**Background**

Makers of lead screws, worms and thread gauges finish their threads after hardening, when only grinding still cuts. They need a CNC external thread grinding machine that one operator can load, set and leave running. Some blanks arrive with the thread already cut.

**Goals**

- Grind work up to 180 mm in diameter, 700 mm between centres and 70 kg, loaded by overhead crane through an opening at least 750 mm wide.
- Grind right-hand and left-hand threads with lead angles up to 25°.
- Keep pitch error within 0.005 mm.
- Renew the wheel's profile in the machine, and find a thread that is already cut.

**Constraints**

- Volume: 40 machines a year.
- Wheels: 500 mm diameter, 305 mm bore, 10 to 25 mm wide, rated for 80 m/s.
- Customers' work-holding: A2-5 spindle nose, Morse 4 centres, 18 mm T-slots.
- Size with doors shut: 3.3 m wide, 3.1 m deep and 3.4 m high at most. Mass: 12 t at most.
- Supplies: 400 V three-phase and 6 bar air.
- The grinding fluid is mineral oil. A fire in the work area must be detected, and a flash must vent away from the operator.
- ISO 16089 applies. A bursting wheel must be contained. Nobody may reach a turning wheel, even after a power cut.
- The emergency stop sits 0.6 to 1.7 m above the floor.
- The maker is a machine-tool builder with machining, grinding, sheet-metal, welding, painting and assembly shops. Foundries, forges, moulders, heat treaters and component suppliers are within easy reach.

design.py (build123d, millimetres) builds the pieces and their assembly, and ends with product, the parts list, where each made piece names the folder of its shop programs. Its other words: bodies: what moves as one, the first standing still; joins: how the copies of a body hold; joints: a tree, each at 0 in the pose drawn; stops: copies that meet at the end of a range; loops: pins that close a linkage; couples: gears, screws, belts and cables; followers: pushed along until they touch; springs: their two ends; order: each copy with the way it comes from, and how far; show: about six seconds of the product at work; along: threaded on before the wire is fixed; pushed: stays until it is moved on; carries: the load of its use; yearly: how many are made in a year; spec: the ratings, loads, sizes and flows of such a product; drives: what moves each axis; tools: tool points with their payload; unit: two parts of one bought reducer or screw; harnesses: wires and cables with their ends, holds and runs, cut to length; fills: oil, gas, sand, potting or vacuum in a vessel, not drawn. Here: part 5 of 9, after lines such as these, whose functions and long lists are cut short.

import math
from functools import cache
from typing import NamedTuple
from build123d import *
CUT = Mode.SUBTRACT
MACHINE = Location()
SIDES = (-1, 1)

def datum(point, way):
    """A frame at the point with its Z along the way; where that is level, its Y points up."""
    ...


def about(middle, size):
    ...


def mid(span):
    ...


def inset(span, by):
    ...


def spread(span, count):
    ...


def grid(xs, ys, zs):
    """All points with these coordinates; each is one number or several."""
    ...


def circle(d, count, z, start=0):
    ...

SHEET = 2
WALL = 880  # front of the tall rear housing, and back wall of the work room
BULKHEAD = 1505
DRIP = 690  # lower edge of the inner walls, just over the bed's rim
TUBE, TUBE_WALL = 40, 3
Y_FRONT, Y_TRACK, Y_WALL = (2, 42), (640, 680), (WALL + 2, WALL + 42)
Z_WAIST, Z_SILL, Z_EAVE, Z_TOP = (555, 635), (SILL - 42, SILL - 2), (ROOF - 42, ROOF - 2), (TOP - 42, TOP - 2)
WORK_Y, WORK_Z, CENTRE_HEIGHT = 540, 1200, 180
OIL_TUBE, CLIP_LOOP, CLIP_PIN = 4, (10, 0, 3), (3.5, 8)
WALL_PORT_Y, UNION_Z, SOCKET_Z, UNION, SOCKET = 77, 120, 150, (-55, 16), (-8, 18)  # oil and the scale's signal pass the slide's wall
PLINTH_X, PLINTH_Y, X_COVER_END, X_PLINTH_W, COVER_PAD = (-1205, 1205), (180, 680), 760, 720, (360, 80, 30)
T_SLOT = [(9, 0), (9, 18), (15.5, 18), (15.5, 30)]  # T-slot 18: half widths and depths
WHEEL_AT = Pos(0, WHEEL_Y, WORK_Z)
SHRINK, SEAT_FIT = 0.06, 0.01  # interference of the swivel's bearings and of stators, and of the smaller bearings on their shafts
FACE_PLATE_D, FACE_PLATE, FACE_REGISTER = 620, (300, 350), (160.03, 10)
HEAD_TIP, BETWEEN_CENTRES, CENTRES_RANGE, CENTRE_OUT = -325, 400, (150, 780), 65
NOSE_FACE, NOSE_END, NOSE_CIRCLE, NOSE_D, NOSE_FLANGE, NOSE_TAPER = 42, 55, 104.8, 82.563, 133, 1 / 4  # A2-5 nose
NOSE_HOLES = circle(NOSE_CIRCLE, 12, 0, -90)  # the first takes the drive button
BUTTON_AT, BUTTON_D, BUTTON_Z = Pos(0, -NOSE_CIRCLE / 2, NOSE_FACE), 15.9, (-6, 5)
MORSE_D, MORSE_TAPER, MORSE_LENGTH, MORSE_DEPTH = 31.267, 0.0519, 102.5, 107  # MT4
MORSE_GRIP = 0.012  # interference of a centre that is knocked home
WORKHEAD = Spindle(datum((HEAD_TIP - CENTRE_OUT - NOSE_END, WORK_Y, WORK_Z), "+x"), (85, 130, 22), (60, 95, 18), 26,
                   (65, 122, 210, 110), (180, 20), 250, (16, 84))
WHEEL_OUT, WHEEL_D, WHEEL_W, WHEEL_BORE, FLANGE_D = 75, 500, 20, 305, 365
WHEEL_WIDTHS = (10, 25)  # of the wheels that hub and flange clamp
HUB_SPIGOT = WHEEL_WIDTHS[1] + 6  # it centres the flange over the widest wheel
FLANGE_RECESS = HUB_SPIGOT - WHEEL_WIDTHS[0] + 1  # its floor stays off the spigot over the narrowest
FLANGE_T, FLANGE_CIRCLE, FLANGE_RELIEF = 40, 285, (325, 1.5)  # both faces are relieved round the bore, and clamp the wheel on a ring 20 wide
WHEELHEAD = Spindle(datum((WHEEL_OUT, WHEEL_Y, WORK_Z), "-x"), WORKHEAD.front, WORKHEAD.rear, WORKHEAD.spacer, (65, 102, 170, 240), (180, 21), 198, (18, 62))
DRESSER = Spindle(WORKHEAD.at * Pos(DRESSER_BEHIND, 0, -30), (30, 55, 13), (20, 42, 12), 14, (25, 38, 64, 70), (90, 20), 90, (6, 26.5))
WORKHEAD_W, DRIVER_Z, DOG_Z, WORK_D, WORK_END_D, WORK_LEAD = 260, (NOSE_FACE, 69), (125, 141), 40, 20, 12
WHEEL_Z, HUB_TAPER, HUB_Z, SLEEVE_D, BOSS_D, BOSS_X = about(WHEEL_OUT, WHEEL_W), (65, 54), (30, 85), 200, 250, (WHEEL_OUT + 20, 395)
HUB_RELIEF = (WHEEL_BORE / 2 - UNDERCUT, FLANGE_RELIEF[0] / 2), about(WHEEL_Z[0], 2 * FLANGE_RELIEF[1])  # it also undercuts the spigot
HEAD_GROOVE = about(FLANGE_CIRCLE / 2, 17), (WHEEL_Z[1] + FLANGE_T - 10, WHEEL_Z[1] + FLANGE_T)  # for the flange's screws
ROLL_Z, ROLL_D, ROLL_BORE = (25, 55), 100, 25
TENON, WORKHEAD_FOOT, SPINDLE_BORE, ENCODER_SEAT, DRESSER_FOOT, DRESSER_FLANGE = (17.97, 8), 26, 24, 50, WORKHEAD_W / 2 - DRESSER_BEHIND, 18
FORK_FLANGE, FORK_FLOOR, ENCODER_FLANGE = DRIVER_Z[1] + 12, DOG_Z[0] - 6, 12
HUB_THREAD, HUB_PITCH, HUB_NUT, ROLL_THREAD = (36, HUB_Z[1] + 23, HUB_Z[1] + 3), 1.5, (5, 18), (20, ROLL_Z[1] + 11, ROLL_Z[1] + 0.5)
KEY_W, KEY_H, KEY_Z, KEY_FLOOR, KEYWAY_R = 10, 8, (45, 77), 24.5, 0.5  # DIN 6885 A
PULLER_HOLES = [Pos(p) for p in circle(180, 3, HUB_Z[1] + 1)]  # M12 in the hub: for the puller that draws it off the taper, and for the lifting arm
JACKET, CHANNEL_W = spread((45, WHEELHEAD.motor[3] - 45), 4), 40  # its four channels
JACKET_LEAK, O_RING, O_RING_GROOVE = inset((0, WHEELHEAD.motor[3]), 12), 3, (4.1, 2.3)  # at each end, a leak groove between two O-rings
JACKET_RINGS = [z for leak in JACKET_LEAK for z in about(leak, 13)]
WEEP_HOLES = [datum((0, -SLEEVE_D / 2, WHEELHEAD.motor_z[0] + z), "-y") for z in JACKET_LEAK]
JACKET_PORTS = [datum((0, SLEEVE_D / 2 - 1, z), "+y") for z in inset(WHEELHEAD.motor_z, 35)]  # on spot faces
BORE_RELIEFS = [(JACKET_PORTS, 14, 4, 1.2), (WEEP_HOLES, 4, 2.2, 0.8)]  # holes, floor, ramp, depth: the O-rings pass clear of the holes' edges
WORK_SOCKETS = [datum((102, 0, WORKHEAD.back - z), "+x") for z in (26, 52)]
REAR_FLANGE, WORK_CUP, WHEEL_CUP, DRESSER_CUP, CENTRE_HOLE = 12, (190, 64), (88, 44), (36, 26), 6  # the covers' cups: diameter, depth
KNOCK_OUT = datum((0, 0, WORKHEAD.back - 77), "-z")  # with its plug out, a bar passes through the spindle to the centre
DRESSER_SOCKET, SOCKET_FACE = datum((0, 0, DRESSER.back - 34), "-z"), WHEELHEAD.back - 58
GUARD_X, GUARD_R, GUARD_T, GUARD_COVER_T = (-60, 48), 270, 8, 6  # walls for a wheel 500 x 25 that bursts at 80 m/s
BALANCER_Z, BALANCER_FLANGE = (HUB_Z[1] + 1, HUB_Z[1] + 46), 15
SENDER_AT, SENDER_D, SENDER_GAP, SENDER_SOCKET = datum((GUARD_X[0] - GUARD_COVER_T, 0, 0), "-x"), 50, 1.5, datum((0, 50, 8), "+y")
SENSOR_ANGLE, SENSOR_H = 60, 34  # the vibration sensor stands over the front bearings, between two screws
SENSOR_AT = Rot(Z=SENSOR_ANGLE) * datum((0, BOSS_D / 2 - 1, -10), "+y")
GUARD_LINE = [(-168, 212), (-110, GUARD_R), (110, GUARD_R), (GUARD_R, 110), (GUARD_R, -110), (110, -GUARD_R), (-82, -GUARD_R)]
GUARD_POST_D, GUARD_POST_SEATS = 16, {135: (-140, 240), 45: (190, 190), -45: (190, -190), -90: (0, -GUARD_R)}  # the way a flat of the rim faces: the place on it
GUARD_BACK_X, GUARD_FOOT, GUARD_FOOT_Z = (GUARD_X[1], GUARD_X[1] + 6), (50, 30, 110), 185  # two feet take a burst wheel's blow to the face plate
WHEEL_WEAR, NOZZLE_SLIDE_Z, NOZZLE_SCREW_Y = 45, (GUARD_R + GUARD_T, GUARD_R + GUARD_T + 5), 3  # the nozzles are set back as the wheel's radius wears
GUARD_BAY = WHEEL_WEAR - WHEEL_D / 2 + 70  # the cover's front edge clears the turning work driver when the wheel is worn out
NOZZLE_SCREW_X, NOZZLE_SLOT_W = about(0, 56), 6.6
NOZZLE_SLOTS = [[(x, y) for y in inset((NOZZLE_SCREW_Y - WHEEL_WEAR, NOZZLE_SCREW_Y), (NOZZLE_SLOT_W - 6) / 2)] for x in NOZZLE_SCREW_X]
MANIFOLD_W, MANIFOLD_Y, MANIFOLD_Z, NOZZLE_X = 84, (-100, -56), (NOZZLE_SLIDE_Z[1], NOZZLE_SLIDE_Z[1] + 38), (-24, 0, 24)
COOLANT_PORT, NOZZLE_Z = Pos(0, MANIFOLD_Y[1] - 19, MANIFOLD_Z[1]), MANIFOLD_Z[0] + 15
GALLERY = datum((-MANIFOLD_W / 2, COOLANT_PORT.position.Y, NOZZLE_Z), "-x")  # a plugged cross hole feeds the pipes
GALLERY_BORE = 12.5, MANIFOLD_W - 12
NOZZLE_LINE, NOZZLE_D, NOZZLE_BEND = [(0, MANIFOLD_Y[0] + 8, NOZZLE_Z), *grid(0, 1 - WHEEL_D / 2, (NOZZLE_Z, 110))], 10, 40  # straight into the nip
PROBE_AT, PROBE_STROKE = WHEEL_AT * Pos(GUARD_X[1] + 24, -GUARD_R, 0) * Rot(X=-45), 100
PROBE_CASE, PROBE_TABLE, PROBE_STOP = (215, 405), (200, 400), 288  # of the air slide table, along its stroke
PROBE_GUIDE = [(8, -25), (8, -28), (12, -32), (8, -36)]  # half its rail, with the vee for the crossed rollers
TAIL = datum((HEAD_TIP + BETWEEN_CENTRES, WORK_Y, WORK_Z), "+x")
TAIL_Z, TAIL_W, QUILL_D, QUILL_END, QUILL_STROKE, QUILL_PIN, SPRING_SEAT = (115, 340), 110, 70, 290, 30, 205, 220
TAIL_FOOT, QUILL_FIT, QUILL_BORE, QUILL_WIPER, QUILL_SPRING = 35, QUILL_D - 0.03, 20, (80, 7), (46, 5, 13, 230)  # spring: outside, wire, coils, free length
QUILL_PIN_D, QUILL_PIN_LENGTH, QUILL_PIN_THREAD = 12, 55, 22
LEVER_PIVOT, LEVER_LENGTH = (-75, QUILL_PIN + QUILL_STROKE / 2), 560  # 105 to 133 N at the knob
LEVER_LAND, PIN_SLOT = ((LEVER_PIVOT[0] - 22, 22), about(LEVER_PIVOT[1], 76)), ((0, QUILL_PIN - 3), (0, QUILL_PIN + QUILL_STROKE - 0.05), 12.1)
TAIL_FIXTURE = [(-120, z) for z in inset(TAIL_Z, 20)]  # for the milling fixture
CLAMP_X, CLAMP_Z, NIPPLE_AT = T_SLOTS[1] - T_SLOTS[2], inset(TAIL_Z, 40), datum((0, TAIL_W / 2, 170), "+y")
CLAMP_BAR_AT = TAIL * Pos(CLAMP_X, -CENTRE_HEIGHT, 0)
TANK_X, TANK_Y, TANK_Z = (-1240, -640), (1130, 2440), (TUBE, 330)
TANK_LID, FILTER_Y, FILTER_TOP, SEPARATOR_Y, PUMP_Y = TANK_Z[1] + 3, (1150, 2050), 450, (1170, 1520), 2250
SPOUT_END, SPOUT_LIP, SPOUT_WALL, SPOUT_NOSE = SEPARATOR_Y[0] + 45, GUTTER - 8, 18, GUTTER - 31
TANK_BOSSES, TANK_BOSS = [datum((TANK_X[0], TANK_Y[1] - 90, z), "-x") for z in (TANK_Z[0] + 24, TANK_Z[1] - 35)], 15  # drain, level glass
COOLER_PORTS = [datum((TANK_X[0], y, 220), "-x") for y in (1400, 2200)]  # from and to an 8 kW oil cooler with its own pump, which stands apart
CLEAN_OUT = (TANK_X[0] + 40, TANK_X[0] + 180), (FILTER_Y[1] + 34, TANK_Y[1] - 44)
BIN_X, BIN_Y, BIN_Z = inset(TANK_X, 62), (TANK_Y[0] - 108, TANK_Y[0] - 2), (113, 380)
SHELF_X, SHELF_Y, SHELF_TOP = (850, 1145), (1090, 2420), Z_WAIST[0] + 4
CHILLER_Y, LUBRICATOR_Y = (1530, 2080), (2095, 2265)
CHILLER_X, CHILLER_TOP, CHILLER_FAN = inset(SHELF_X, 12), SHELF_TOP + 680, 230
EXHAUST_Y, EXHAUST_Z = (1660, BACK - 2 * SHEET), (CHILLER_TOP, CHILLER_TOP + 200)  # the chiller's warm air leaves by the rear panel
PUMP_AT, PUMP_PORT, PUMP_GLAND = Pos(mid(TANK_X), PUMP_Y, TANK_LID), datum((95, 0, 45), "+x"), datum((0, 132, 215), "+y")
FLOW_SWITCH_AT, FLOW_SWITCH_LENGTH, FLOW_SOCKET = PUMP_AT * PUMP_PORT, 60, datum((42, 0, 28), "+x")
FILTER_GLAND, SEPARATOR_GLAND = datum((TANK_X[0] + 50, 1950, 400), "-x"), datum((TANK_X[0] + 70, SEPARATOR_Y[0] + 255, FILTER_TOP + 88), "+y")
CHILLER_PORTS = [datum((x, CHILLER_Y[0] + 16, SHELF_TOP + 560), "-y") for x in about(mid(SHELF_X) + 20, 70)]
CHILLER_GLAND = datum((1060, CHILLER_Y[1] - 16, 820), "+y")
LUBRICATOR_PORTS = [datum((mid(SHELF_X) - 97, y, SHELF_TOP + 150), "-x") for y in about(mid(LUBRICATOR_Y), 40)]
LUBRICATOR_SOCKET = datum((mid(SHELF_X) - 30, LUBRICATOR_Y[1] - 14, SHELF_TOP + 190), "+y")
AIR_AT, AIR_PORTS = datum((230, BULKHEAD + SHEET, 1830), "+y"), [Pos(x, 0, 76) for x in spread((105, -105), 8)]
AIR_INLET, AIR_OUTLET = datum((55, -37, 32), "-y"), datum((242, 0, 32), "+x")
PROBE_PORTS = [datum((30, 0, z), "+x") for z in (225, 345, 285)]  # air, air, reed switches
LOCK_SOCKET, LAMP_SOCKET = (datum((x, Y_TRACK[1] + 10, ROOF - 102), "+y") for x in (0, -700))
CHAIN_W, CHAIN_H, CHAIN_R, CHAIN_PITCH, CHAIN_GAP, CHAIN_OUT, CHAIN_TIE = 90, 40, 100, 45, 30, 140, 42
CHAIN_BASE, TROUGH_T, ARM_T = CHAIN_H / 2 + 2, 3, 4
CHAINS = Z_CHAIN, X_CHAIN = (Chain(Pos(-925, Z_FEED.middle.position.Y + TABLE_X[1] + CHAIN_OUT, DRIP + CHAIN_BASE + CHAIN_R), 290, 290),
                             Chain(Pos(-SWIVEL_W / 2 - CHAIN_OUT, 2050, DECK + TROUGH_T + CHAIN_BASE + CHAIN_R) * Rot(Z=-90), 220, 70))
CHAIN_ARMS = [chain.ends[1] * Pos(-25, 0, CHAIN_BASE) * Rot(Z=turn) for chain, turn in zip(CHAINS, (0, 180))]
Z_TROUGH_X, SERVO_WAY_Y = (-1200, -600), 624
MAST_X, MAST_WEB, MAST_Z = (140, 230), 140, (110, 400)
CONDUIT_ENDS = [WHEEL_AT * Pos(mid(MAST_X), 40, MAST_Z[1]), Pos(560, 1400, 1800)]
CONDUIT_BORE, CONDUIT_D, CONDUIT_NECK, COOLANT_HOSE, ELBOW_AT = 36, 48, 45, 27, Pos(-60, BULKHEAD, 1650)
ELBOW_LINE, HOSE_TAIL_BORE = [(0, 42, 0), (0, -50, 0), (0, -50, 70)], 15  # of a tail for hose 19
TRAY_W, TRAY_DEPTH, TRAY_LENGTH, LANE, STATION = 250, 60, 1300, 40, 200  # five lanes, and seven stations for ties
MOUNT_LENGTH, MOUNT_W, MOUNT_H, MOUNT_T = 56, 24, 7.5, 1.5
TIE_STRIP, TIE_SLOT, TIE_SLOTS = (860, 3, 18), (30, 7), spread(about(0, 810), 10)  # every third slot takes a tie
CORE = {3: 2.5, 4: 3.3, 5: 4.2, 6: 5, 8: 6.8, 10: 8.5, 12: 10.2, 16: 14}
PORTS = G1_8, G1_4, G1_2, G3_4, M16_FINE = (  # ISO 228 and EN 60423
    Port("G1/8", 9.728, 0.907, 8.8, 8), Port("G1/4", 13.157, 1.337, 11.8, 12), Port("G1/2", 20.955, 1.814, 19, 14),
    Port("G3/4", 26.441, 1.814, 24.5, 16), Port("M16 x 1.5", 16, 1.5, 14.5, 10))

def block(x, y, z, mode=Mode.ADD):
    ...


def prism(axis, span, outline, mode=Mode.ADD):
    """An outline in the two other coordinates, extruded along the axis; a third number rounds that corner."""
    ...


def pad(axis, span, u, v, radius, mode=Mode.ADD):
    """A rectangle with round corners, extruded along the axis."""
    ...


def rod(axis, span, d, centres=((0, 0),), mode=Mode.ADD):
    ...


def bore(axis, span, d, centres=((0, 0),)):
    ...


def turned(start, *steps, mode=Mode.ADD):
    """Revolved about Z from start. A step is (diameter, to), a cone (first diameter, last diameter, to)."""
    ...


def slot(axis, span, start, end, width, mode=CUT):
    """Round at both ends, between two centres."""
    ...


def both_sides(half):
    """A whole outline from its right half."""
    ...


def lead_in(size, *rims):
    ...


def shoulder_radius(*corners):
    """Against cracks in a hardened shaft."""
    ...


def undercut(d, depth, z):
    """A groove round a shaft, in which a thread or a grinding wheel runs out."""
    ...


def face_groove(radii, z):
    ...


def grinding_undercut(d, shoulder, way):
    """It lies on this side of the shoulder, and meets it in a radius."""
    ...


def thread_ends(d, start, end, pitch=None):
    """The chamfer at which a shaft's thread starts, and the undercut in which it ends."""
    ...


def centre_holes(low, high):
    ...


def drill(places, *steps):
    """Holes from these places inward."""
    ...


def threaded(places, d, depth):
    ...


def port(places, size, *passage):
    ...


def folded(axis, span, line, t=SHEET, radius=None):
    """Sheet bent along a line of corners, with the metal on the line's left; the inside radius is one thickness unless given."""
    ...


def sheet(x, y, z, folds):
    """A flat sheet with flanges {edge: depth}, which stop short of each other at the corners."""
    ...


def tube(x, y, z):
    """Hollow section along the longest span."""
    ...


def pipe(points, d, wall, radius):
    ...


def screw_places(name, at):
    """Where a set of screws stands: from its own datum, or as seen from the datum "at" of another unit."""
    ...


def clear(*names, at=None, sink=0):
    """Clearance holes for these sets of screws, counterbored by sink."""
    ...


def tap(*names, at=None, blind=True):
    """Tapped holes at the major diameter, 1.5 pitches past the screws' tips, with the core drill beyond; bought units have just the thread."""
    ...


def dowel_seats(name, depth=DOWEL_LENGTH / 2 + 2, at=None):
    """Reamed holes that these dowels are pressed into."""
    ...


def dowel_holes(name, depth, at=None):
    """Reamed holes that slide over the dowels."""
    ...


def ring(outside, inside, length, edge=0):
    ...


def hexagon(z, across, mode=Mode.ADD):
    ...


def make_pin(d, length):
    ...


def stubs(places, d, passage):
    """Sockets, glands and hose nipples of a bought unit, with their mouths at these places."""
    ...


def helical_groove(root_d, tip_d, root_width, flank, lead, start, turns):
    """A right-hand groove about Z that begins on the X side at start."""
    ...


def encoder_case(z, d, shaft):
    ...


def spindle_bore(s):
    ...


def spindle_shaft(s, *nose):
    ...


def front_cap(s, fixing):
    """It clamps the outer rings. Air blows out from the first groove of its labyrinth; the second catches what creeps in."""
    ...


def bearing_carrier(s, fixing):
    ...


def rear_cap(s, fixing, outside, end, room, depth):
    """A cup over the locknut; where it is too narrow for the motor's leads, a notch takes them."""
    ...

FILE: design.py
def make_stator(s):
    _, gap, outside, length = s.motor
    with BuildPart() as part:
        rod("z", (0, length), outside)
        turned(0, (gap + 8, 0.15 * length), (gap + 0.5, 0.85 * length), (gap + 8, length), mode=CUT)
        if s is WHEELHEAD:  # the water passes from channel to channel below, above and below
            for z in JACKET:
                undercut(outside, 4, about(z, CHANNEL_W))
            for z in JACKET_RINGS:
                undercut(outside, O_RING_GROOVE[1], about(z, O_RING_GROOVE[0]))
            for z in JACKET_LEAK:
                undercut(outside, 1, about(z, 3))
            for side, z in zip((-1, 1, -1), zip(JACKET, JACKET[1:])):
                block(about(0, outside), (side * (outside / 2 - 3.9), side * outside), z, CUT)
    return part.part


def make_jacket_ring():
    with BuildPart() as part:  # drawn free: the sleeve squeezes it by a quarter
        Torus(WHEELHEAD.motor[2] / 2 - O_RING_GROOVE[1] + O_RING / 2, O_RING / 2)
    return part.part


def make_rotor(s):
    """It passes the housing's shoulder, so that the shaft is balanced with it, and goes in and out whole."""
    seat, gap, _, length = s.motor
    with BuildPart() as part:
        add(ring(gap - 0.5, seat, length))
        if s is not DRESSER:  # oil pumped into these ports floats it off its seat
            bore("z", (0, 10), 6, circle(seat + 14, 2, 0))
    return part.part


# ---------------------------------------------------------------- Workhead (C) and work
def morse_socket(mouth, way):
    """MT4 socket."""
    turned(mouth, (MORSE_D, MORSE_D - MORSE_TAPER * MORSE_DEPTH, mouth + way * MORSE_DEPTH), mode=CUT)


def make_workhead_housing():
    with BuildPart() as part:
        half, base = WORKHEAD_W / 2, -CENTRE_HEIGHT
        prism("z", (WORKHEAD.end, 0), [(-half, base), (70, base), (half, base + 80), (half, 90), (90, half), (-90, half, 15), (-half, 90, 15)])
        pad("y", (base, base + WORKHEAD_FOOT + 1), (-175, 70), (-322, 56), 12)
        block(about(0, TENON[0]), (base - TENON[1], base), (-300, 34))
        pad("y", (base, base + 50), (-105, -25), (WORKHEAD.end + 25, -25), 20, CUT)
        spindle_bore(WORKHEAD)
        threaded([datum((0, half, -70), "+y")], 12, 22)  # for an eye bolt
        clear("Workhead screw", sink=6)
        tap("Workhead cap screw", "Workhead rear screw", "Dresser screw", at=WORKHEAD.at)
        dowel_seats("Dresser dowel", at=WORKHEAD.at)
    return part.part


def make_work_spindle():
    with BuildPart() as part:
        s, end, ((x, y, _), *holes) = WORKHEAD, WORKHEAD.back - 60, NOSE_HOLES
        spindle_shaft(s, (s.collar, 22), (NOSE_FLANGE, NOSE_FACE), (NOSE_D, NOSE_D - NOSE_TAPER * (NOSE_END - NOSE_FACE), NOSE_END))  # A2-5 nose
        rod("z", (end, s.rear_seat), ENCODER_SEAT)
        morse_socket(NOSE_END, -1)
        bore("z", (end, 0), SPINDLE_BORE)
        lead_in(1, (ENCODER_SEAT, end), (NOSE_FLANGE, 22), (NOSE_FLANGE, NOSE_FACE))
        shoulder_radius((s.collar, 22))
        grinding_undercut(ENCODER_SEAT, s.threads[1][1], -1)
        bore("z", (22, NOSE_FACE), 10, holes)
        bore("z", (NOSE_FACE + BUTTON_Z[0], NOSE_FACE), BUTTON_D + 0.1, [(x, y)])
        bore("z", (22, NOSE_FACE), 6, [(x, y)])
    return part.part


def make_drive_button():
    with BuildPart() as part:
        low, top = BUTTON_Z
        turned(low, (BUTTON_D, top))
        lead_in(0.5, (BUTTON_D, top))
        clear("Drive button screw", sink=top - low)
    return part.part


def make_workhead_cap():
    with BuildPart() as part:
        front_cap(WORKHEAD, "Workhead cap screw")
    return part.part


def make_workhead_carrier():
    with BuildPart() as part:
        bearing_carrier(WORKHEAD, "Workhead rear screw")
        tap("Work encoder screw")
    return part.part


def make_workhead_cover():
    with BuildPart() as part:
        rear_cap(WORKHEAD, "Workhead rear screw", 206, KNOCK_OUT.position.Z, *WORK_CUP)
        bore("z", (KNOCK_OUT.position.Z, WORKHEAD.back), G1_2.d)
        drill([place * Pos(0, 0, 1) for place in WORK_SOCKETS], (24, 1), (M16_FINE.d, M16_FINE.depth))
    return part.part


def make_work_encoder():
    with BuildPart() as part:
        z = WORKHEAD.back
        turned(z - 16, (110, z - ENCODER_FLANGE), (146, z))
        bore("z", (z - 16, z), 88)
        encoder_case((z - 56, z - 16), 110, 50)
        clear("Work encoder screw")
    return part.part


def make_centre():
    with BuildPart() as part:  # MT4 shank, 60 degree point
        d, small = (MORSE_D + MORSE_GRIP + MORSE_TAPER * z for z in (6.5, -MORSE_LENGTH))
        turned(-MORSE_LENGTH, (small, d, 6.5), (d, CENTRE_OUT - d * math.cos(math.radians(30))), (d, 0, CENTRE_OUT))
        split(bisect_by=Plane.XY.offset(CENTRE_OUT - 1), keep=Keep.BOTTOM)
        lead_in(1, (small, -MORSE_LENGTH))
    return part.part


def make_driver_plate():
    with BuildPart() as part:  # A2-5 chuck
        rod("z", DRIVER_Z, NOSE_FLANGE)
        turned(NOSE_FACE, (NOSE_D, NOSE_D - 14 * NOSE_TAPER, NOSE_FACE + 14), (40, DRIVER_Z[1]), mode=CUT)
        lead_in(1, *[(NOSE_FLANGE, z) for z in DRIVER_Z], (40, DRIVER_Z[1]))
        bore("z", (NOSE_FACE, NOSE_FACE + 6.5), 16.25, NOSE_HOLES[:1])
        clear("Driver plate screw", sink=11)
        tap("Driver fork screw")
    return part.part


def make_driver_fork():
    with BuildPart() as part:
        z = DRIVER_Z[1]
        prism("z", (z, FORK_FLANGE), both_sides([(44, 28, 5), (44, 64, 18)]))
        pad("z", (z, DOG_Z[1] + 4), about(0, 44), (44, 64), 3)
        block((-5, 8), (44, 64), (FORK_FLOOR, DOG_Z[1] + 4), CUT)
        clear("Driver fork screw")
        bore("x", (8, 22), 8, [(54, mid(DOG_Z))])
    return part.part


def make_dog():
    with BuildPart() as part:
        prism("z", DOG_Z, [(-20, -22, 10), (20, -22, 10), (20, 12, 10), (5, 30, 6), (5, 63), (-5, 63), (-5, 30, 6), (-20, 12, 10)])
        bore("z", DOG_Z, WORK_END_D + 0.1)
        bore("y", (-22, 0), 8, [(0, mid(DOG_Z))])
    return part.part


def make_workpiece():
    with BuildPart() as part:
        end, mouth = BETWEEN_CENTRES, 12 * math.tan(math.radians(30))
        turned(-6, (WORK_END_D, 50), (30, 92), (WORK_D, end - 92), (30, end - 50), (WORK_END_D, end + 6))
        turned(-6, (mouth, mouth / 3, -2), (mouth / 3, 3), mode=CUT)
        turned(end + 6, (mouth, mouth / 3, end + 2), (mouth / 3, end - 3), mode=CUT)
        helical_groove(WORK_D - 9, WORK_D, 4.4, 15, WORK_LEAD, 86, 19)
    return part.part


# ---------------------------------------------------------------- Tailstock
def tailstock_casting(stock=0):
    """With this much on the sole and its tenon, both ends, the lever's land and in the bore."""
    half, base, z = TAIL_W / 2, -CENTRE_HEIGHT - stock, inset(TAIL_Z, -stock)
    foot, datum_flank = TAIL_FOOT + 1 - CENTRE_HEIGHT, T_SLOT[0][0]
    with BuildPart() as part:
        prism("z", z, [(-128, base), (half, base), (half, half, 30), (3 - half, half, 30), (3 - half, foot, 12), (-128, foot, 5)])
        pad("x", (-half - stock, 3 - half), *LEVER_LAND, 10)
        block(inset((datum_flank - TENON[0] + 0.02, datum_flank), -stock), (base - TENON[1], base), z)
        bore("z", z, QUILL_D - 2 * stock)
        pad("z", z, about(0, 56), (30 - CENTRE_HEIGHT, -55), 15, CUT)  # takes a sling
    return part.part


def make_tailstock_body():
    with BuildPart() as part:
        half, (wiper, deep) = TAIL_W / 2, QUILL_WIPER
        add(tailstock_casting())
        bore("z", (TAIL_Z[0], TAIL_Z[0] + deep), wiper)
        lead_in(1, (wiper, TAIL_Z[0]), (QUILL_D, TAIL_Z[0] + deep))
        slot("x", (-half, 0), *PIN_SLOT)
        bore("x", (-half, -25), 12, [LEVER_PIVOT])
        bore("x", (-half, half), 6.5, TAIL_FIXTURE)
        drill([NIPPLE_AT], (6, 8), (CORE[6], half - 30))
        bore("y", (0, half), 10, [(0, QUILL_PIN)])
        clear("Tailstock clamp screw", at=TAIL, sink=25)
        tap("Tailstock cap screw")
    return part.part


def make_quill_wiper():
    return ring(QUILL_WIPER[0], QUILL_FIT, QUILL_WIPER[1])


def make_oil_nipple():
    with BuildPart() as part:
        turned(-5.5, (6, 0), (6.5, 4.5, 6), (4.5, 6.5, 8), (6.5, 4, 10))
        hexagon((0, 3), 7)
    return part.part


def make_quill():
    with BuildPart() as part:
        turned(CENTRE_OUT, (44, QUILL_FIT, CENTRE_OUT + 16), (QUILL_FIT, QUILL_END))
        morse_socket(CENTRE_OUT, 1)
        turned(CENTRE_OUT, (QUILL_BORE, SPRING_SEAT), (48, QUILL_END), mode=CUT)
        lead_in(1.5, (QUILL_FIT, QUILL_END), (48, QUILL_END))
        shoulder_radius((48, SPRING_SEAT))
        bore("x", (-QUILL_D / 2, 0), QUILL_PIN_D, [(0, QUILL_PIN)])
    return part.part


def make_quill_pin():
    with BuildPart() as part:  # DIN 427: screwed in until its plain shank seats
        add(make_pin(QUILL_PIN_D, QUILL_PIN_LENGTH))
        block(about(0, 2), about(0, QUILL_PIN_D), (QUILL_PIN_LENGTH - 3, QUILL_PIN_LENGTH), CUT)
    return part.part


def make_quill_clamp():
    with BuildPart() as part:
        turned(0, (7, 3), (10, 32), (18, 20, 62))
        pad("z", (52, 60), (-78, 0), about(0, 13), 6)
    return part.part


def make_quill_spring():
    outside, wire, *_ = QUILL_SPRING
    return ring(outside, outside - 2 * wire, TAIL_Z[1] - SPRING_SEAT)  # 780 N on the work, 995 N at the end of the stroke


def make_tailstock_cap():
    with BuildPart() as part:
        turned(TAIL_Z[1], (104, TAIL_Z[1] + 14))
        lead_in(0.5, (104, TAIL_Z[1]), (104, TAIL_Z[1] + 14))
        bore("z", (TAIL_Z[1], TAIL_Z[1] + 14), 14)  # for the knock-out bar
        clear("Tailstock cap screw", sink=7)
    return part.part


def make_quill_lever():
    with BuildPart() as part:
        x = (-10, 0)
        prism("x", x, [(-17, -17, 15), (100, -17), (LEVER_LENGTH, -8), (LEVER_LENGTH, 8), (100, 17), (-17, 17, 15)])
        threaded([datum((mid(x), LEVER_LENGTH, 0), "+y")], 6, 16)
        bore("x", x, 16)
        slot("x", x, *[(y, 0) for y in about(-LEVER_PIVOT[0], 10)], 12.1)
    return part.part


def make_lever_knob():
    with BuildPart() as part:
        with Locations((0, 0, 18)):
            Sphere(20)
        split(bisect_by=Plane.XY)
        rod("z", (-14, 0), 6)
    return part.part


def make_lever_pivot():
    with BuildPart() as part:
        turned(-18, (12, 0), (15.95, 11), (24, 22))
        with BuildSketch(Plane.XY.offset(22)):
            RegularPolygon(4, 6, major_radius=False)
        extrude(amount=-6, mode=CUT)
    return part.part


def make_clamp_bar():
    with BuildPart() as part:  # T-nut 18
        z = inset(TAIL_Z, 20)
        block(about(0, 28), (-28, -18), z)
        block(about(0, 17.7), (-18, -8), z)
        drill(screw_places("Tailstock clamp screw", CLAMP_BAR_AT), (10, 55))
    return part.part


# ---------------------------------------------------------------- Dresser
def make_dresser_housing():
    with BuildPart() as part:
        r, flange = DRESSER.rear_d / 2, DRESSER_FOOT + DRESSER_FLANGE
        half = [(DRESSER_FOOT, 82), (flange, 82, 3), (flange, r, 10.5), (r, r, 40)]
        prism("z", (DRESSER.end, 0), half + [(x, -y, *radius) for x, y, *radius in half[::-1]])
        spindle_bore(DRESSER)
        clear("Dresser screw")
        tap("Dresser cap screw", "Dresser rear screw")
        dowel_holes("Dresser dowel", DRESSER_FLANGE)
    return part.part


def make_dresser_shaft():
    with BuildPart() as part:
        d, end, start = ROLL_THREAD
        spindle_shaft(DRESSER, (DRESSER.collar, ROLL_Z[0]), (ROLL_BORE - 0.01, start - 2), (d, end))
        lead_in(0.5, (ROLL_BORE - 0.01, start - 2))
        thread_ends(*ROLL_THREAD)
        grinding_undercut(ROLL_BORE, ROLL_Z[0], 1)
        centre_holes(DRESSER.threads[1][1], end)
    return part.part


def make_dresser_cap():
    with BuildPart() as part:
        front_cap(DRESSER, "Dresser cap screw")
    return part.part


def make_dresser_carrier():
    with BuildPart() as part:
        bearing_carrier(DRESSER, "Dresser rear screw")
    return part.part


def make_dresser_cover():
    with BuildPart() as part:
        rear_cap(DRESSER, "Dresser rear screw", DRESSER.rear_d, DRESSER_SOCKET.position.Z, *DRESSER_CUP)
        drill([DRESSER_SOCKET], (M16_FINE.d, M16_FINE.depth))
    return part.part


def make_diamond_roll():
    with BuildPart() as part:
        z = mid(ROLL_Z)
        turned(ROLL_Z[0], (48, z - 4), (70, ROLL_D, z - 0.4), (ROLL_D, z + 0.4), (ROLL_D, 70, z + 4), (48, ROLL_Z[1]))
        bore("z", ROLL_Z, ROLL_BORE)
    return part.part


# ---------------------------------------------------------------- Wheel spindle, wheel and guard
def make_wheel_sleeve():
    with BuildPart() as part:
        turned(WHEELHEAD.end, (SLEEVE_D - 0.03, -20), (BOSS_D, 0))
        lead_in(1, (SLEEVE_D - 0.03, WHEELHEAD.end), (BOSS_D, 0))
        undercut(SLEEVE_D, 0.4, (-24, -20))
        spindle_bore(WHEELHEAD)
        seat = WHEELHEAD.motor[2] - SHRINK
        for holes, floor, ramp, depth in BORE_RELIEFS:
            for low, high in (about(hole.position.Z, floor) for hole in holes):
                turned(low - ramp, (seat, seat + 2 * depth, low), (seat + 2 * depth, high), (seat + 2 * depth, seat, high + ramp), mode=CUT)
        turned(WHEELHEAD.end, (WHEELHEAD.motor[2] + 2.4, WHEELHEAD.motor[2], WHEELHEAD.end + 4), mode=CUT)  # leads the O-rings in
        drill([place * Pos(0, 0, 1) for place in JACKET_PORTS], (22, 1), (G1_4.d, G1_4.depth), (G1_4.core, 18))
        drill(WEEP_HOLES, (3.5, 16))  # water that passes the inner O-ring shows here, and stays out of the winding
        drill([SENSOR_AT * Pos(0, 0, 1)], (16, 1), (6, 9), (CORE[6], 12))
        clear("Sleeve screw")
        tap("Wheel cap screw", "Wheel rear screw")
    return part.part


def key_blank():
    slot("x", (KEY_FLOOR, KEY_FLOOR + KEY_H), *[(0, z) for z in inset(KEY_Z, KEY_W / 2)], KEY_W, Mode.ADD)


def make_wheel_spindle():
    with BuildPart() as part:
        (d, end, _), neck = HUB_THREAD, HUB_TAPER[0] - 2
        spindle_shaft(WHEELHEAD, (WHEELHEAD.collar, 26), (neck, HUB_Z[0]), (*HUB_TAPER, HUB_Z[1]), (d, end))  # taper 1:5
        shoulder_radius((neck, 26), (neck, HUB_Z[0]))
        thread_ends(*HUB_THREAD, HUB_PITCH)
        centre_holes(WHEELHEAD.threads[1][1], end)
        with BuildPart(mode=CUT):
            key_blank()
            fillet(faces().sort_by(Axis.X)[0].edges(), KEYWAY_R)
    return part.part


def make_hub_key():
    with BuildPart() as part:
        key_blank()
        chamfer(faces().filter_by(Plane.YZ).edges(), KEYWAY_R + 0.1)
    return part.part


def make_wheel_spindle_cap():
    with BuildPart() as part:
        front_cap(WHEELHEAD, "Wheel cap screw")
        tap("Guard screw")
    return part.part


def make_wheel_carrier():
    with BuildPart() as part:
        bearing_carrier(WHEELHEAD, "Wheel rear screw")
    return part.part


def make_wheel_spindle_cover():
    with BuildPart() as part:
        rear_cap(WHEELHEAD, "Wheel rear screw", 164, SOCKET_FACE, *WHEEL_CUP)
        pad("z", (SOCKET_FACE, WHEELHEAD.back), about(0, 66), about(0, 35), 5.5, CUT)
        tap("Spindle socket screw")
    return part.part


def make_spindle_socket():
    with BuildPart() as part:
        z = SOCKET_FACE
        pad("z", (z - 4, z), about(0, 93), about(0, 43), 4)
        pad("z", (z - 29, z), about(0, 73), about(0, 43), 4)
        pad("z", (z - 29, z - 15), about(0, 65), about(0, 35), 2, CUT)
        pad("z", (z - 28, z - 15), about(0, 57), about(0, 27), 2)
        bore("z", (z - 28, z - 16), 4, grid((-18, 0, 18), about(0, 12), 0))
        clear("Spindle socket screw")
    return part.part


def make_wheel_hub():
    with BuildPart() as part:
        face, end = HUB_Z[1] + 1, WHEEL_Z[0] + HUB_SPIGOT
        turned(HUB_Z[0], (110, WHEEL_Z[0] - 20), (FLANGE_D - 30, FLANGE_D, WHEEL_Z[0] - 10), (FLANGE_D, WHEEL_Z[0]), (WHEEL_BORE - 0.05, end))
        turned(HUB_Z[0], (HUB_TAPER[0], HUB_TAPER[1] - 0.2, face), (250, end), mode=CUT)
        face_groove(*HUB_RELIEF)
        lead_in(1, (WHEEL_BORE - 0.05, end), (250, end), (110, HUB_Z[0]))
        block((0, KEY_FLOOR + KEY_H + 0.5), about(0, KEY_W), (HUB_Z[0], face), CUT)
        threaded(PULLER_HOLES, 12, 18)
        tap("Wheel flange screw", at=WHEELHEAD.at * Pos(0, 0, WHEEL_W - WHEEL_WIDTHS[0]))  # deep enough for the narrowest wheel
        tap("Balancer screw")
    return part.part


def make_wheel_flange():
    with BuildPart() as part:
        z, (relief, deep) = WHEEL_Z[1], FLANGE_RELIEF
        turned(z, (FLANGE_D, z + 10), (FLANGE_D, FLANGE_D - 40, z + FLANGE_T))
        turned(z, (relief, z + deep), (WHEEL_BORE + 0.05, z + FLANGE_RECESS), (240, z + FLANGE_T), mode=CUT)
        lead_in(1, (WHEEL_BORE + 0.05, z + deep), (240, z + FLANGE_T))
        face_groove(*HEAD_GROOVE)
        clear("Wheel flange screw")
    return part.part


def make_grinding_wheel():
    with BuildPart() as part:  # dressed to one rib
        turned(WHEEL_Z[0], (WHEEL_D - 64, WHEEL_D, WHEEL_OUT - 1.5), (WHEEL_D, WHEEL_OUT + 1.5), (WHEEL_D, WHEEL_D - 64, WHEEL_Z[1]))
        bore("z", WHEEL_Z, WHEEL_BORE)
    return part.part


def make_hub_nut():
    with BuildPart() as part:
        rod("z", (0, HUB_NUT[0]), 72)
        hexagon(HUB_NUT, 55)
        bore("z", (0, HUB_NUT[1]), HUB_THREAD[0])
    return part.part


def make_balancer():
    with BuildPart() as part:
        z, face = BALANCER_Z
        turned(z, (132, z + BALANCER_FLANGE), (100, face - 3), (100, 94, face))
        bore("z", (z, z + 25), 76)
        clear("Balancer screw")
    return part.part


def make_balancer_sender():
    """Its coil faces the turning head, and passes power and commands across the gap."""
    with BuildPart() as part:
        head = BALANCER_Z[1] - WHEEL_OUT + SENDER_AT.position.X
        turned(head + SENDER_GAP, (SENDER_D, 0), (82, 13), (82, 78, 15))
        stubs([SENDER_SOCKET], 8, 5)
        clear("Sender screw", sink=10)
    return part.part


def make_vibration_sensor():
    with BuildPart() as part:
        turned(-6, (6, 0), (13, SENSOR_H - 8), (13, 7, SENSOR_H))
        hexagon((2, 9), 14)
    return part.part


def guard_side(x, *front):
    """The rim's outline, grown to take in the posts, with these corners up its front edge."""
    r, flat = GUARD_R + GUARD_T + GUARD_POST_D + 1, 120
    prism("x", x, [(-174, 241), (-flat, r), (flat, r), (r, flat), (r, -flat), (flat, -r), (-85, -r), *front])


def make_guard_back():
    with BuildPart() as part:
        rear, ear = FACE_PLATE[0] - 2, GUARD_FOOT_Z + GUARD_FOOT[2] / 2 + 5
        guard_side(GUARD_BACK_X, (-174, -40))
        prism("x", GUARD_BACK_X, [(150, -ear), (rear, -ear, 5), (rear, ear, 5), (150, ear)])
        bore("x", GUARD_BACK_X, 116)
        clear("Guard screw", at=WHEEL_AT)
        tap("Probe cylinder screw", at=WHEEL_AT)
    return part.part


def make_guard_foot():
    with BuildPart() as part:
        width, thick, length = GUARD_FOOT
        block(about(0, width), (-thick, 0), about(0, length))
        clear("Guard foot screw")
    return part.part


def make_guard_rim():
    with BuildPart() as part:
        folded("x", GUARD_X, GUARD_LINE, GUARD_T, 10)
        tap("Manifold screw")
    return part.part


def make_guard_post():
    with BuildPart() as part:
        rod("z", (0, GUARD_X[1] - GUARD_X[0]), GUARD_POST_D)
        threaded([Rot(X=180)], 8, 15)
    return part.part


def make_guard_cover():
    with BuildPart() as part:
        x = (GUARD_X[0] - GUARD_COVER_T, GUARD_X[0])
        guard_side(x, (GUARD_BAY, -150), (GUARD_BAY, 60, 30), (-174, 105))
        bore("x", x, SENDER_D + 0.5)
        clear("Guard cover screw")
        tap("Sender screw", at=WHEEL_AT)
    return part.part


def make_coolant_manifold():
    with BuildPart() as part:
        x, heel = about(0, MANIFOLD_W), NOZZLE_SCREW_Y + 13
        pad("z", (NOZZLE_SLIDE_Z[0], MANIFOLD_Z[1]), x, (MANIFOLD_Y[0], heel), 3)
        block(x, (MANIFOLD_Y[1], heel), MANIFOLD_Z, CUT)
        for ends in NOZZLE_SLOTS:
            slot("z", NOZZLE_SLIDE_Z, *ends, NOZZLE_SLOT_W)
        drill([COOLANT_PORT], (G3_4.d, G3_4.depth), (G3_4.core, 28))
        drill([datum((x, MANIFOLD_Y[0], NOZZLE_Z), "-y") for x in NOZZLE_X], (NOZZLE_D + 0.1, 8), (NOZZLE_D - 2, 28))
        port([GALLERY], G1_2, GALLERY_BORE)
    return part.part


def make_coolant_pipe():
    with BuildPart() as part:
        pipe(NOZZLE_LINE, NOZZLE_D, 1, NOZZLE_BEND)
    return part.part


def make_probe_cylinder():
    with BuildPart() as part:
        pad("z", PROBE_CASE, about(0, 36), about(0, 50), 4)
        prism("z", PROBE_CASE, both_sides(PROBE_GUIDE))
        block(about(0, 9), (-36, -28), (PROBE_STOP, PROBE_CASE[1]), CUT)
        turned(PROBE_CASE[0], (10.1, 229), (20, 240 + PROBE_STROKE), mode=CUT)
        stubs(PROBE_PORTS, 9, 4)
        drill(PROBE_PORTS[:2], (3, 22))
        bore("z", (225, 345), 3, [(8, 0)])
        clear("Probe cylinder screw")
    return part.part


def make_probe_carriage():
    """It runs without play on preloaded rollers; while the probe measures, the air holds its lug on the hardened stop."""
    with BuildPart() as part:
        front, rear = PROBE_TABLE
        block(about(0, 34), (-45, -26), PROBE_TABLE)
        prism("z", PROBE_TABLE, both_sides(PROBE_GUIDE), CUT)
        block(about(0, 34), (-45, 14), (front, PROBE_CASE[0] - 1))
        block(about(0, 8), (-36, -29), (PROBE_STOP + PROBE_STROKE, rear))
        turned(front - 12, (8, front), (10, 230 + PROBE_STROKE), (19.9, 240 + PROBE_STROKE))
    return part.part


def make_touch_probe():
    with BuildPart() as part:
        turned(PROBE_STROKE + 3, (2.5, 148), (12, 25, 158), (25, 200))
        with Locations((0, 0, PROBE_STROKE + 2)):
            Sphere(2)
        bore("z", (187, 200), 8)
    return part.part


# ---------------------------------------------------------------- Coolant, oil and air
def make_tank_trough():
    with BuildPart() as part:
        (x0, x1), (z0, z1) = TANK_X, TANK_Z
        folded("y", inset(TANK_Y, 3), [(x0 + 32, z1), (x0, z1), (x0, z0), (x1, z0), (x1, z1), (x1 - 32, z1)], 3)
        with Locations(*TANK_BOSSES, *COOLER_PORTS):
            Cylinder(11, 10, mode=CUT)
        tap("Tank lid screw")
    return part.part


def make_tank_end():
    with BuildPart() as part:
        pad("y", about(0, 3), TANK_X, TANK_Z, 6)
    return part.part


def make_tank_boss():
    return ring(32, G1_2.d, TANK_BOSS)  # G1/2 port


def make_tank_skid():
    with BuildPart() as part:
        tube(about(0, TUBE), about(0, 1250), (0, TUBE))
    return part.part


def make_tank_lid():
    with BuildPart() as part:
        z = (TANK_Z[1], TANK_LID)
        pad("z", z, TANK_X, TANK_Y, 6)
        pad("z", z, inset(TANK_X, 100), inset(FILTER_Y, 200), 20, CUT)
        bore("z", z, 144, [(mid(TANK_X), PUMP_Y)])
        pad("z", z, *CLEAN_OUT, 20, CUT)
        clear("Tank lid screw")
        tap("Filter screw", "Pump screw", "Clean-out screw", at=MACHINE)
    return part.part


def make_cleanout_cover():
    with BuildPart() as part:
        pad("z", (TANK_LID, TANK_LID + 3), inset(CLEAN_OUT[0], -12), inset(CLEAN_OUT[1], -28), 6)
        clear("Clean-out screw")
    return part.part


def make_cooler_coupling():
    with BuildPart() as part:  # its valve is shut until the cooler's hose is plugged on
        turned(-13, (G1_2.d, 0), (31, 62), (26, 66), (29, 84), (29, 26, 88))
        hexagon((0, 14), 34)
        for z in ((-13, 60), (84, 88)):
            bore("z", z, 15)
    return part.part


def make_bin_shelf():
    with BuildPart() as part:
        sheet(BIN_X, (BIN_Y[0] - 8, TANK_Y[0]), (BIN_Z[0] - 3, BIN_Z[0]), {"-y": 30})
    return part.part


def make_sludge_bin():
    with BuildPart() as part:  # it takes the used paper, with the separator's cake on it, and draws out to the left
        pad("z", BIN_Z, BIN_X, BIN_Y, 12)
        pad("z", (BIN_Z[0] + 3, BIN_Z[1]), inset(BIN_X, 3), inset(BIN_Y, 3), 9, CUT)
        slot("x", BIN_X, *[(y, BIN_Z[1] - 35) for y in about(mid(BIN_Y), 50)], 28)
    return part.part

def make_paper_filter():
    with BuildPart() as part:
        block(inset(TANK_X, 36), FILTER_Y, (TANK_LID, TANK_LID + 4))
        block(inset(TANK_X, 62), FILTER_Y, (TANK_LID, FILTER_TOP))
        (y0, y1), inside = FILTER_Y, inset(TANK_X, 100)
        prism("x", inside, [(y0 + 20, FILTER_TOP), (y0 + 200, TANK_LID), (y1 - 200, TANK_LID), (y1 - 20, FILTER_TOP)], CUT)
        rod("x", inset(TANK_X, 70), 140, [(y1 - 80, FILTER_TOP + 60)])  # the paper roll
        folded("x", inside, [(mid(BIN_Y) + 20, BIN_Z[1] + 15), (y0 + 2, FILTER_TOP - 5)])  # the band runs off over this lip
        stubs([FILTER_GLAND], 20, 7)
        clear("Filter screw")
        tap("Separator screw", blind=False)
    return part.part


def make_magnetic_separator():
    with BuildPart() as part:
        y0, y1 = SEPARATOR_Y
        block(inset(TANK_X, 62), SEPARATOR_Y, (FILTER_TOP, FILTER_TOP + 4))
        block(inset(TANK_X, 130), SEPARATOR_Y, (FILTER_TOP, FILTER_TOP + 150))
        block(inset(TANK_X, 135), inset(SEPARATOR_Y, 5), (FILTER_TOP + 8, FILTER_TOP + 150), CUT)
        block(TANK_X, (y0, y0 + 90), (SPOUT_NOSE - 8, FILTER_TOP + 150), CUT)  # the inlet box passes under the bed's spout
        block(inset(TANK_X, 160), (y1 - 50, y1 - 10), (FILTER_TOP, FILTER_TOP + 8), CUT)
        rod("x", inset(TANK_X, 130), 130, [(y0 + 200, FILTER_TOP + 88)])
        rod("x", (TANK_X[0] + 10, TANK_X[0] + 130), 90, [(y0 + 200, FILTER_TOP + 88)])
        stubs([SEPARATOR_GLAND], 20, 7)
        clear("Separator screw")
    return part.part


def make_coolant_pump():
    with BuildPart() as part:
        turned(-265, (138, -120), (70, 0), (200, 12), (110, 80), (156, 300), (156, 130, 320))
        bore("z", (-265, -245), 60)  # it draws from the tank's floor
        rod("x", (0, 95), 42, [(0, 45)])
        bore("x", (75, 95), G3_4.d, [(0, 45)])  # G3/4 port
        block(about(0, 90), (0, 120), (170, 260))
        stubs([PUMP_GLAND], 20, 7)
        clear("Pump screw")
    return part.part


def make_flow_switch():
    with BuildPart() as part:
        turned(-13, (G3_4.d, 0), (35, FLOW_SWITCH_LENGTH))
        hexagon((0, 12), 36)
        rod("x", (0, 30), 26, [(0, FLOW_SOCKET.position.Z)])
        turned(-13, (19, FLOW_SWITCH_LENGTH - G3_4.depth), (G3_4.d, FLOW_SWITCH_LENGTH), mode=CUT)  # G3/4 port
        stubs([FLOW_SOCKET], 12, 7)
    return part.part


def make_service_shelf():
    with BuildPart() as part:
        sheet(SHELF_X, SHELF_Y, (Z_WAIST[0], SHELF_TOP), {"-x": 40, "+x": 40})
        clear("Shelf screw")
        tap("Chiller screw", "Lubricator screw")
    return part.part


def make_spindle_chiller():
    with BuildPart() as part:  # its water has a rust inhibitor
        block(CHILLER_X, CHILLER_Y, (SHELF_TOP, SHELF_TOP + 4))
        pad("z", (SHELF_TOP, CHILLER_TOP), CHILLER_X, inset(CHILLER_Y, 28), 12)
        bore("z", (CHILLER_TOP - 20, CHILLER_TOP), CHILLER_FAN, [(mid(CHILLER_X), mid(CHILLER_Y))])
        stubs(CHILLER_PORTS, 22, 8)
        stubs([CHILLER_GLAND], 20, 7)
        clear("Chiller screw")
        tap("Exhaust duct screw", blind=False)
    return part.part


def make_exhaust_duct():
    with BuildPart() as part:
        x, floor = about(mid(CHILLER_X), 250), (EXHAUST_Z[0], EXHAUST_Z[0] + SHEET)
        block(x, EXHAUST_Y, EXHAUST_Z)
        block(inset(x, 1), (EXHAUST_Y[0] + 1, EXHAUST_Y[1]), inset(EXHAUST_Z, 1), CUT)
        pad("z", floor, inset(x, 5), about(EXHAUST_Y[0], 80), 5)
        bore("z", floor, CHILLER_FAN, [(mid(CHILLER_X), mid(CHILLER_Y))])
        clear("Exhaust duct screw")
    return part.part


def make_lubricator():
    with BuildPart() as part:
        x = about(mid(SHELF_X), 170)
        block(x, LUBRICATOR_Y, (SHELF_TOP, SHELF_TOP + 4))
        pad("z", (SHELF_TOP, SHELF_TOP + 130), x, inset(LUBRICATOR_Y, 22), 14)
        pad("z", (SHELF_TOP + 130, SHELF_TOP + 220), (x[0], x[1] - 60), inset(LUBRICATOR_Y, 26), 6)
        rod("z", (SHELF_TOP + 130, SHELF_TOP + 150), 42, [(x[1] - 30, mid(LUBRICATOR_Y))])
        stubs(LUBRICATOR_PORTS, 10, OIL_TUBE)
        stubs([LUBRICATOR_SOCKET], 12, 7)
        clear("Lubricator screw")
    return part.part


def make_air_service_unit():
    with BuildPart() as part:
        body = (30, 230)
        valve, strainer, dryer, regulator = ((x, 32) for x in spread(inset(body, 25), 4))
        block((-15, body[1]), about(0, 70), (0, 3))
        block(body, about(0, 50), (3, 58))
        rod("y", (-150, -25), 44, [strainer, dryer])
        rod("y", (25, 70), 36, [valve, regulator])
        rod("z", (58, 76), 40, [(regulator[0], 0)])
        stubs([AIR_INLET, AIR_OUTLET], 14, 6)
        clear("Air service screw")
    return part.part


def make_air_unit():
    with BuildPart() as part:
        block(about(0, 260), about(0, 60), (0, 64))
        rod("y", (30, 80), 36, grid((-85, 0, 85), 40, 0))
        stubs(AIR_PORTS, 12, 6)
        tap("Air unit screw", blind=False)
    return part.part


def make_work_lamp():
    with BuildPart() as part:
        z = Z_EAVE[0] - TUBE
        block((-1100, -600), inset(Y_TRACK, 2), (z - 5, z))
        pad("x", (-1075, -625), inset(Y_TRACK, 2), (z - 40, z), 12)
        stubs([LAMP_SOCKET], 12, 7)
        clear("Work lamp screw")
    return part.part


# ---------------------------------------------------------------- What carries cables and hoses
def chain_band(chain, radii, width, mode=Mode.ADD):
    inner, outer = radii
    with BuildSketch(Plane.XZ) as band:
        with BuildLine():
            Polyline((0, outer), (chain.upper, outer), (chain.upper, inner), (0, inner))
            ThreePointArc((0, inner), (-inner, 0), (0, -inner))
            Polyline((0, -inner), (chain.lower, -inner), (chain.lower, -outer), (0, -outer))
            ThreePointArc((0, -outer), (-outer, 0), (0, outer))
        make_face()
    extrude(band.sketch, amount=width / 2, both=True, mode=mode)


def make_energy_chain(chain):
    """The cables are pressed in between the lips on its outer side."""
    radii, inside = about(CHAIN_R, CHAIN_H), CHAIN_W - 16
    links = ([Pos(x, 0, side * CHAIN_R) for side, length in zip(SIDES, (chain.lower, chain.upper)) for x in range(CHAIN_PITCH, length - 15, CHAIN_PITCH)]
             + [Rot(Y=angle) * Pos(0, 0, CHAIN_R) for angle in spread((0, -180), 8)])
    with BuildPart() as part:
        chain_band(chain, radii, CHAIN_W)
        chain_band(chain, inset(radii, 4), inside, CUT)
        chain_band(chain, (CHAIN_R, radii[1]), CHAIN_GAP, CUT)
        with Locations(*links):
            Box(20, inside, CHAIN_H + 4, mode=CUT)
            with Locations(*grid(0, about(0, CHAIN_W), 0)):
                Box(2, 6, CHAIN_H + 4, mode=CUT)
    return part.part


def make_chain_end():
    """It straddles the last link, and has a tongue for the cable tie."""
    with BuildPart() as part:
        block((-50, 0), about(0, CHAIN_W + 4), (-14, CHAIN_BASE))
        pad("z", (CHAIN_BASE - 10, CHAIN_BASE), (-37, -13), about(0, CHAIN_W + 36), 6)
        block((-50, 0), about(0, CHAIN_W), about(0, CHAIN_H), CUT)
        prism("y", about(0, 12), [(0, CHAIN_BASE), (0, 12), (CHAIN_TIE + 8, 12), (CHAIN_TIE + 8, 15), (25, 15), (25, CHAIN_BASE)])
        clear("Chain end screw")
    return part.part


def make_chain_arm():
    with BuildPart() as part:
        folded("x", about(0, 80), [(-CHAIN_OUT, 40), (-CHAIN_OUT, 0), (CHAIN_W / 2 + 22, 0)], ARM_T)
        clear("Chain arm screw")
        tap("Chain end screw", at=CHAIN_ARMS[0])
    return part.part


def make_z_chain_trough():
    with BuildPart() as part:
        floor = DRIP - TROUGH_T
        folded("x", Z_TROUGH_X, [(PLINTH_Y[1] + 4, floor), (WALL, floor), (WALL, DRIP + 55)], TROUGH_T)
        tap("Z trough screw", "Chain end screw", at=MACHINE)
    return part.part


def make_x_chain_trough():
    with BuildPart() as part:
        half, floor = CHAIN_W / 2 + 25, -CHAIN_R - CHAIN_BASE - TROUGH_T
        folded("x", (-135, X_CHAIN.lower + 10), [(-half, floor + 25), (-half, floor), (half, floor), (half, floor + 25)], TROUGH_T)
        clear("X trough screw", "Chain end screw", at=X_CHAIN.at)
    return part.part


def make_cable_tray():
    with BuildPart() as part:
        half = TRAY_W / 2
        folded("x", about(0, TRAY_LENGTH), [(half, 0), (half, TRAY_DEPTH), (-half, TRAY_DEPTH), (-half, 0)])
        with BuildSketch(Plane.XY.offset(TRAY_DEPTH)), GridLocations(STATION, LANE, 7, 6):
            SlotOverall(60, 22)
        extrude(amount=-SHEET, mode=CUT)
    return part.part


def make_tie_mount():
    with BuildPart() as part:
        folded("y", about(0, 12), both_sides([(-MOUNT_LENGTH / 2, 0), (-8, 0), (-8, MOUNT_H - MOUNT_T)]), MOUNT_T, 1)
        for side in SIDES:
            block((side * 11, side * MOUNT_LENGTH / 2), about(0, MOUNT_W), (0, MOUNT_T))
        clear("Bed mount screw")
    return part.part


def make_tie_strip():
    with BuildPart() as part:
        length, thick, height = TIE_STRIP
        with BuildSketch(Plane.XZ):
            Rectangle(length, height, align=(Align.CENTER, Align.MIN))
            with Locations(*grid(TIE_SLOTS, height / 2, 0)):
                SlotOverall(*TIE_SLOT, mode=CUT)
        extrude(amount=thick / 2, both=True)
    return part.part


def make_cable_entry(d):
    with BuildPart() as part:
        turned(-8, (d + 8.2, 0), (d + 18, 3), (d + 12, d + 4, 12))
        bore("z", (-8, 12), d)
    return part.part


def make_conduit_mast():
    with BuildPart() as part:
        foot, top = MAST_Z
        folded("x", MAST_X, [(5, top - 5), (MAST_WEB, top - 5), (MAST_WEB, foot), (MAST_WEB + 55, foot)], 5)
        bore("z", (top - 5, top), CONDUIT_NECK, [tuple(CONDUIT_ENDS[0].position - WHEEL_AT.position)])
        clear("Mast screw")
        tap("Conduit screw", at=WHEEL_AT)
    return part.part


def make_conduit_bracket():
    with BuildPart() as part:
        wall = BULKHEAD - CONDUIT_ENDS[1].position.Y
        folded("x", about(0, 90), [(-35, -5), (wall, -5), (wall, 50)], 5)
        bore("z", (-5, 0), CONDUIT_NECK)
        tap("Conduit screw")
    return part.part


def make_conduit_fitting():
    with BuildPart() as part:
        pad("z", (0, 5), about(0, 88), about(0, 62), 12)
        turned(-7, (CONDUIT_NECK - 0.4, 0), (58, 36), (58, 54, 40))  # the neck lines the hole in the steel
        turned(-7, (CONDUIT_BORE + 4, 3), (CONDUIT_D, 40), mode=CUT)
        clear("Conduit screw")
    return part.part


def make_coolant_elbow():
    with BuildPart() as part:
        rod("y", (-4, 0), 44)
        bore("y", (-4, 0), COOLANT_HOSE - 4)
        pipe(ELBOW_LINE, COOLANT_HOSE, (COOLANT_HOSE - HOSE_TAIL_BORE) / 2, 35)
    return part.part


def make_round_socket():
    with BuildPart() as part:
        turned(SOCKET[0], (M16_FINE.d, 0), (20, 4), (17, SOCKET[1]))
        bore("z", (SOCKET[1] - 10, SOCKET[1]), 14)
        rod("z", (SOCKET[1] - 10, SOCKET[1] - 2), 1, [(0, 0), *circle(8, 6, 0)])
    return part.part


def make_oil_union():
    with BuildPart() as part:
        turned(UNION[0], (8, -6), (G1_8.d, 0), (9, UNION[1]))
        hexagon((0, 6), 13)
        bore("z", UNION, 2.5)
    return part.part
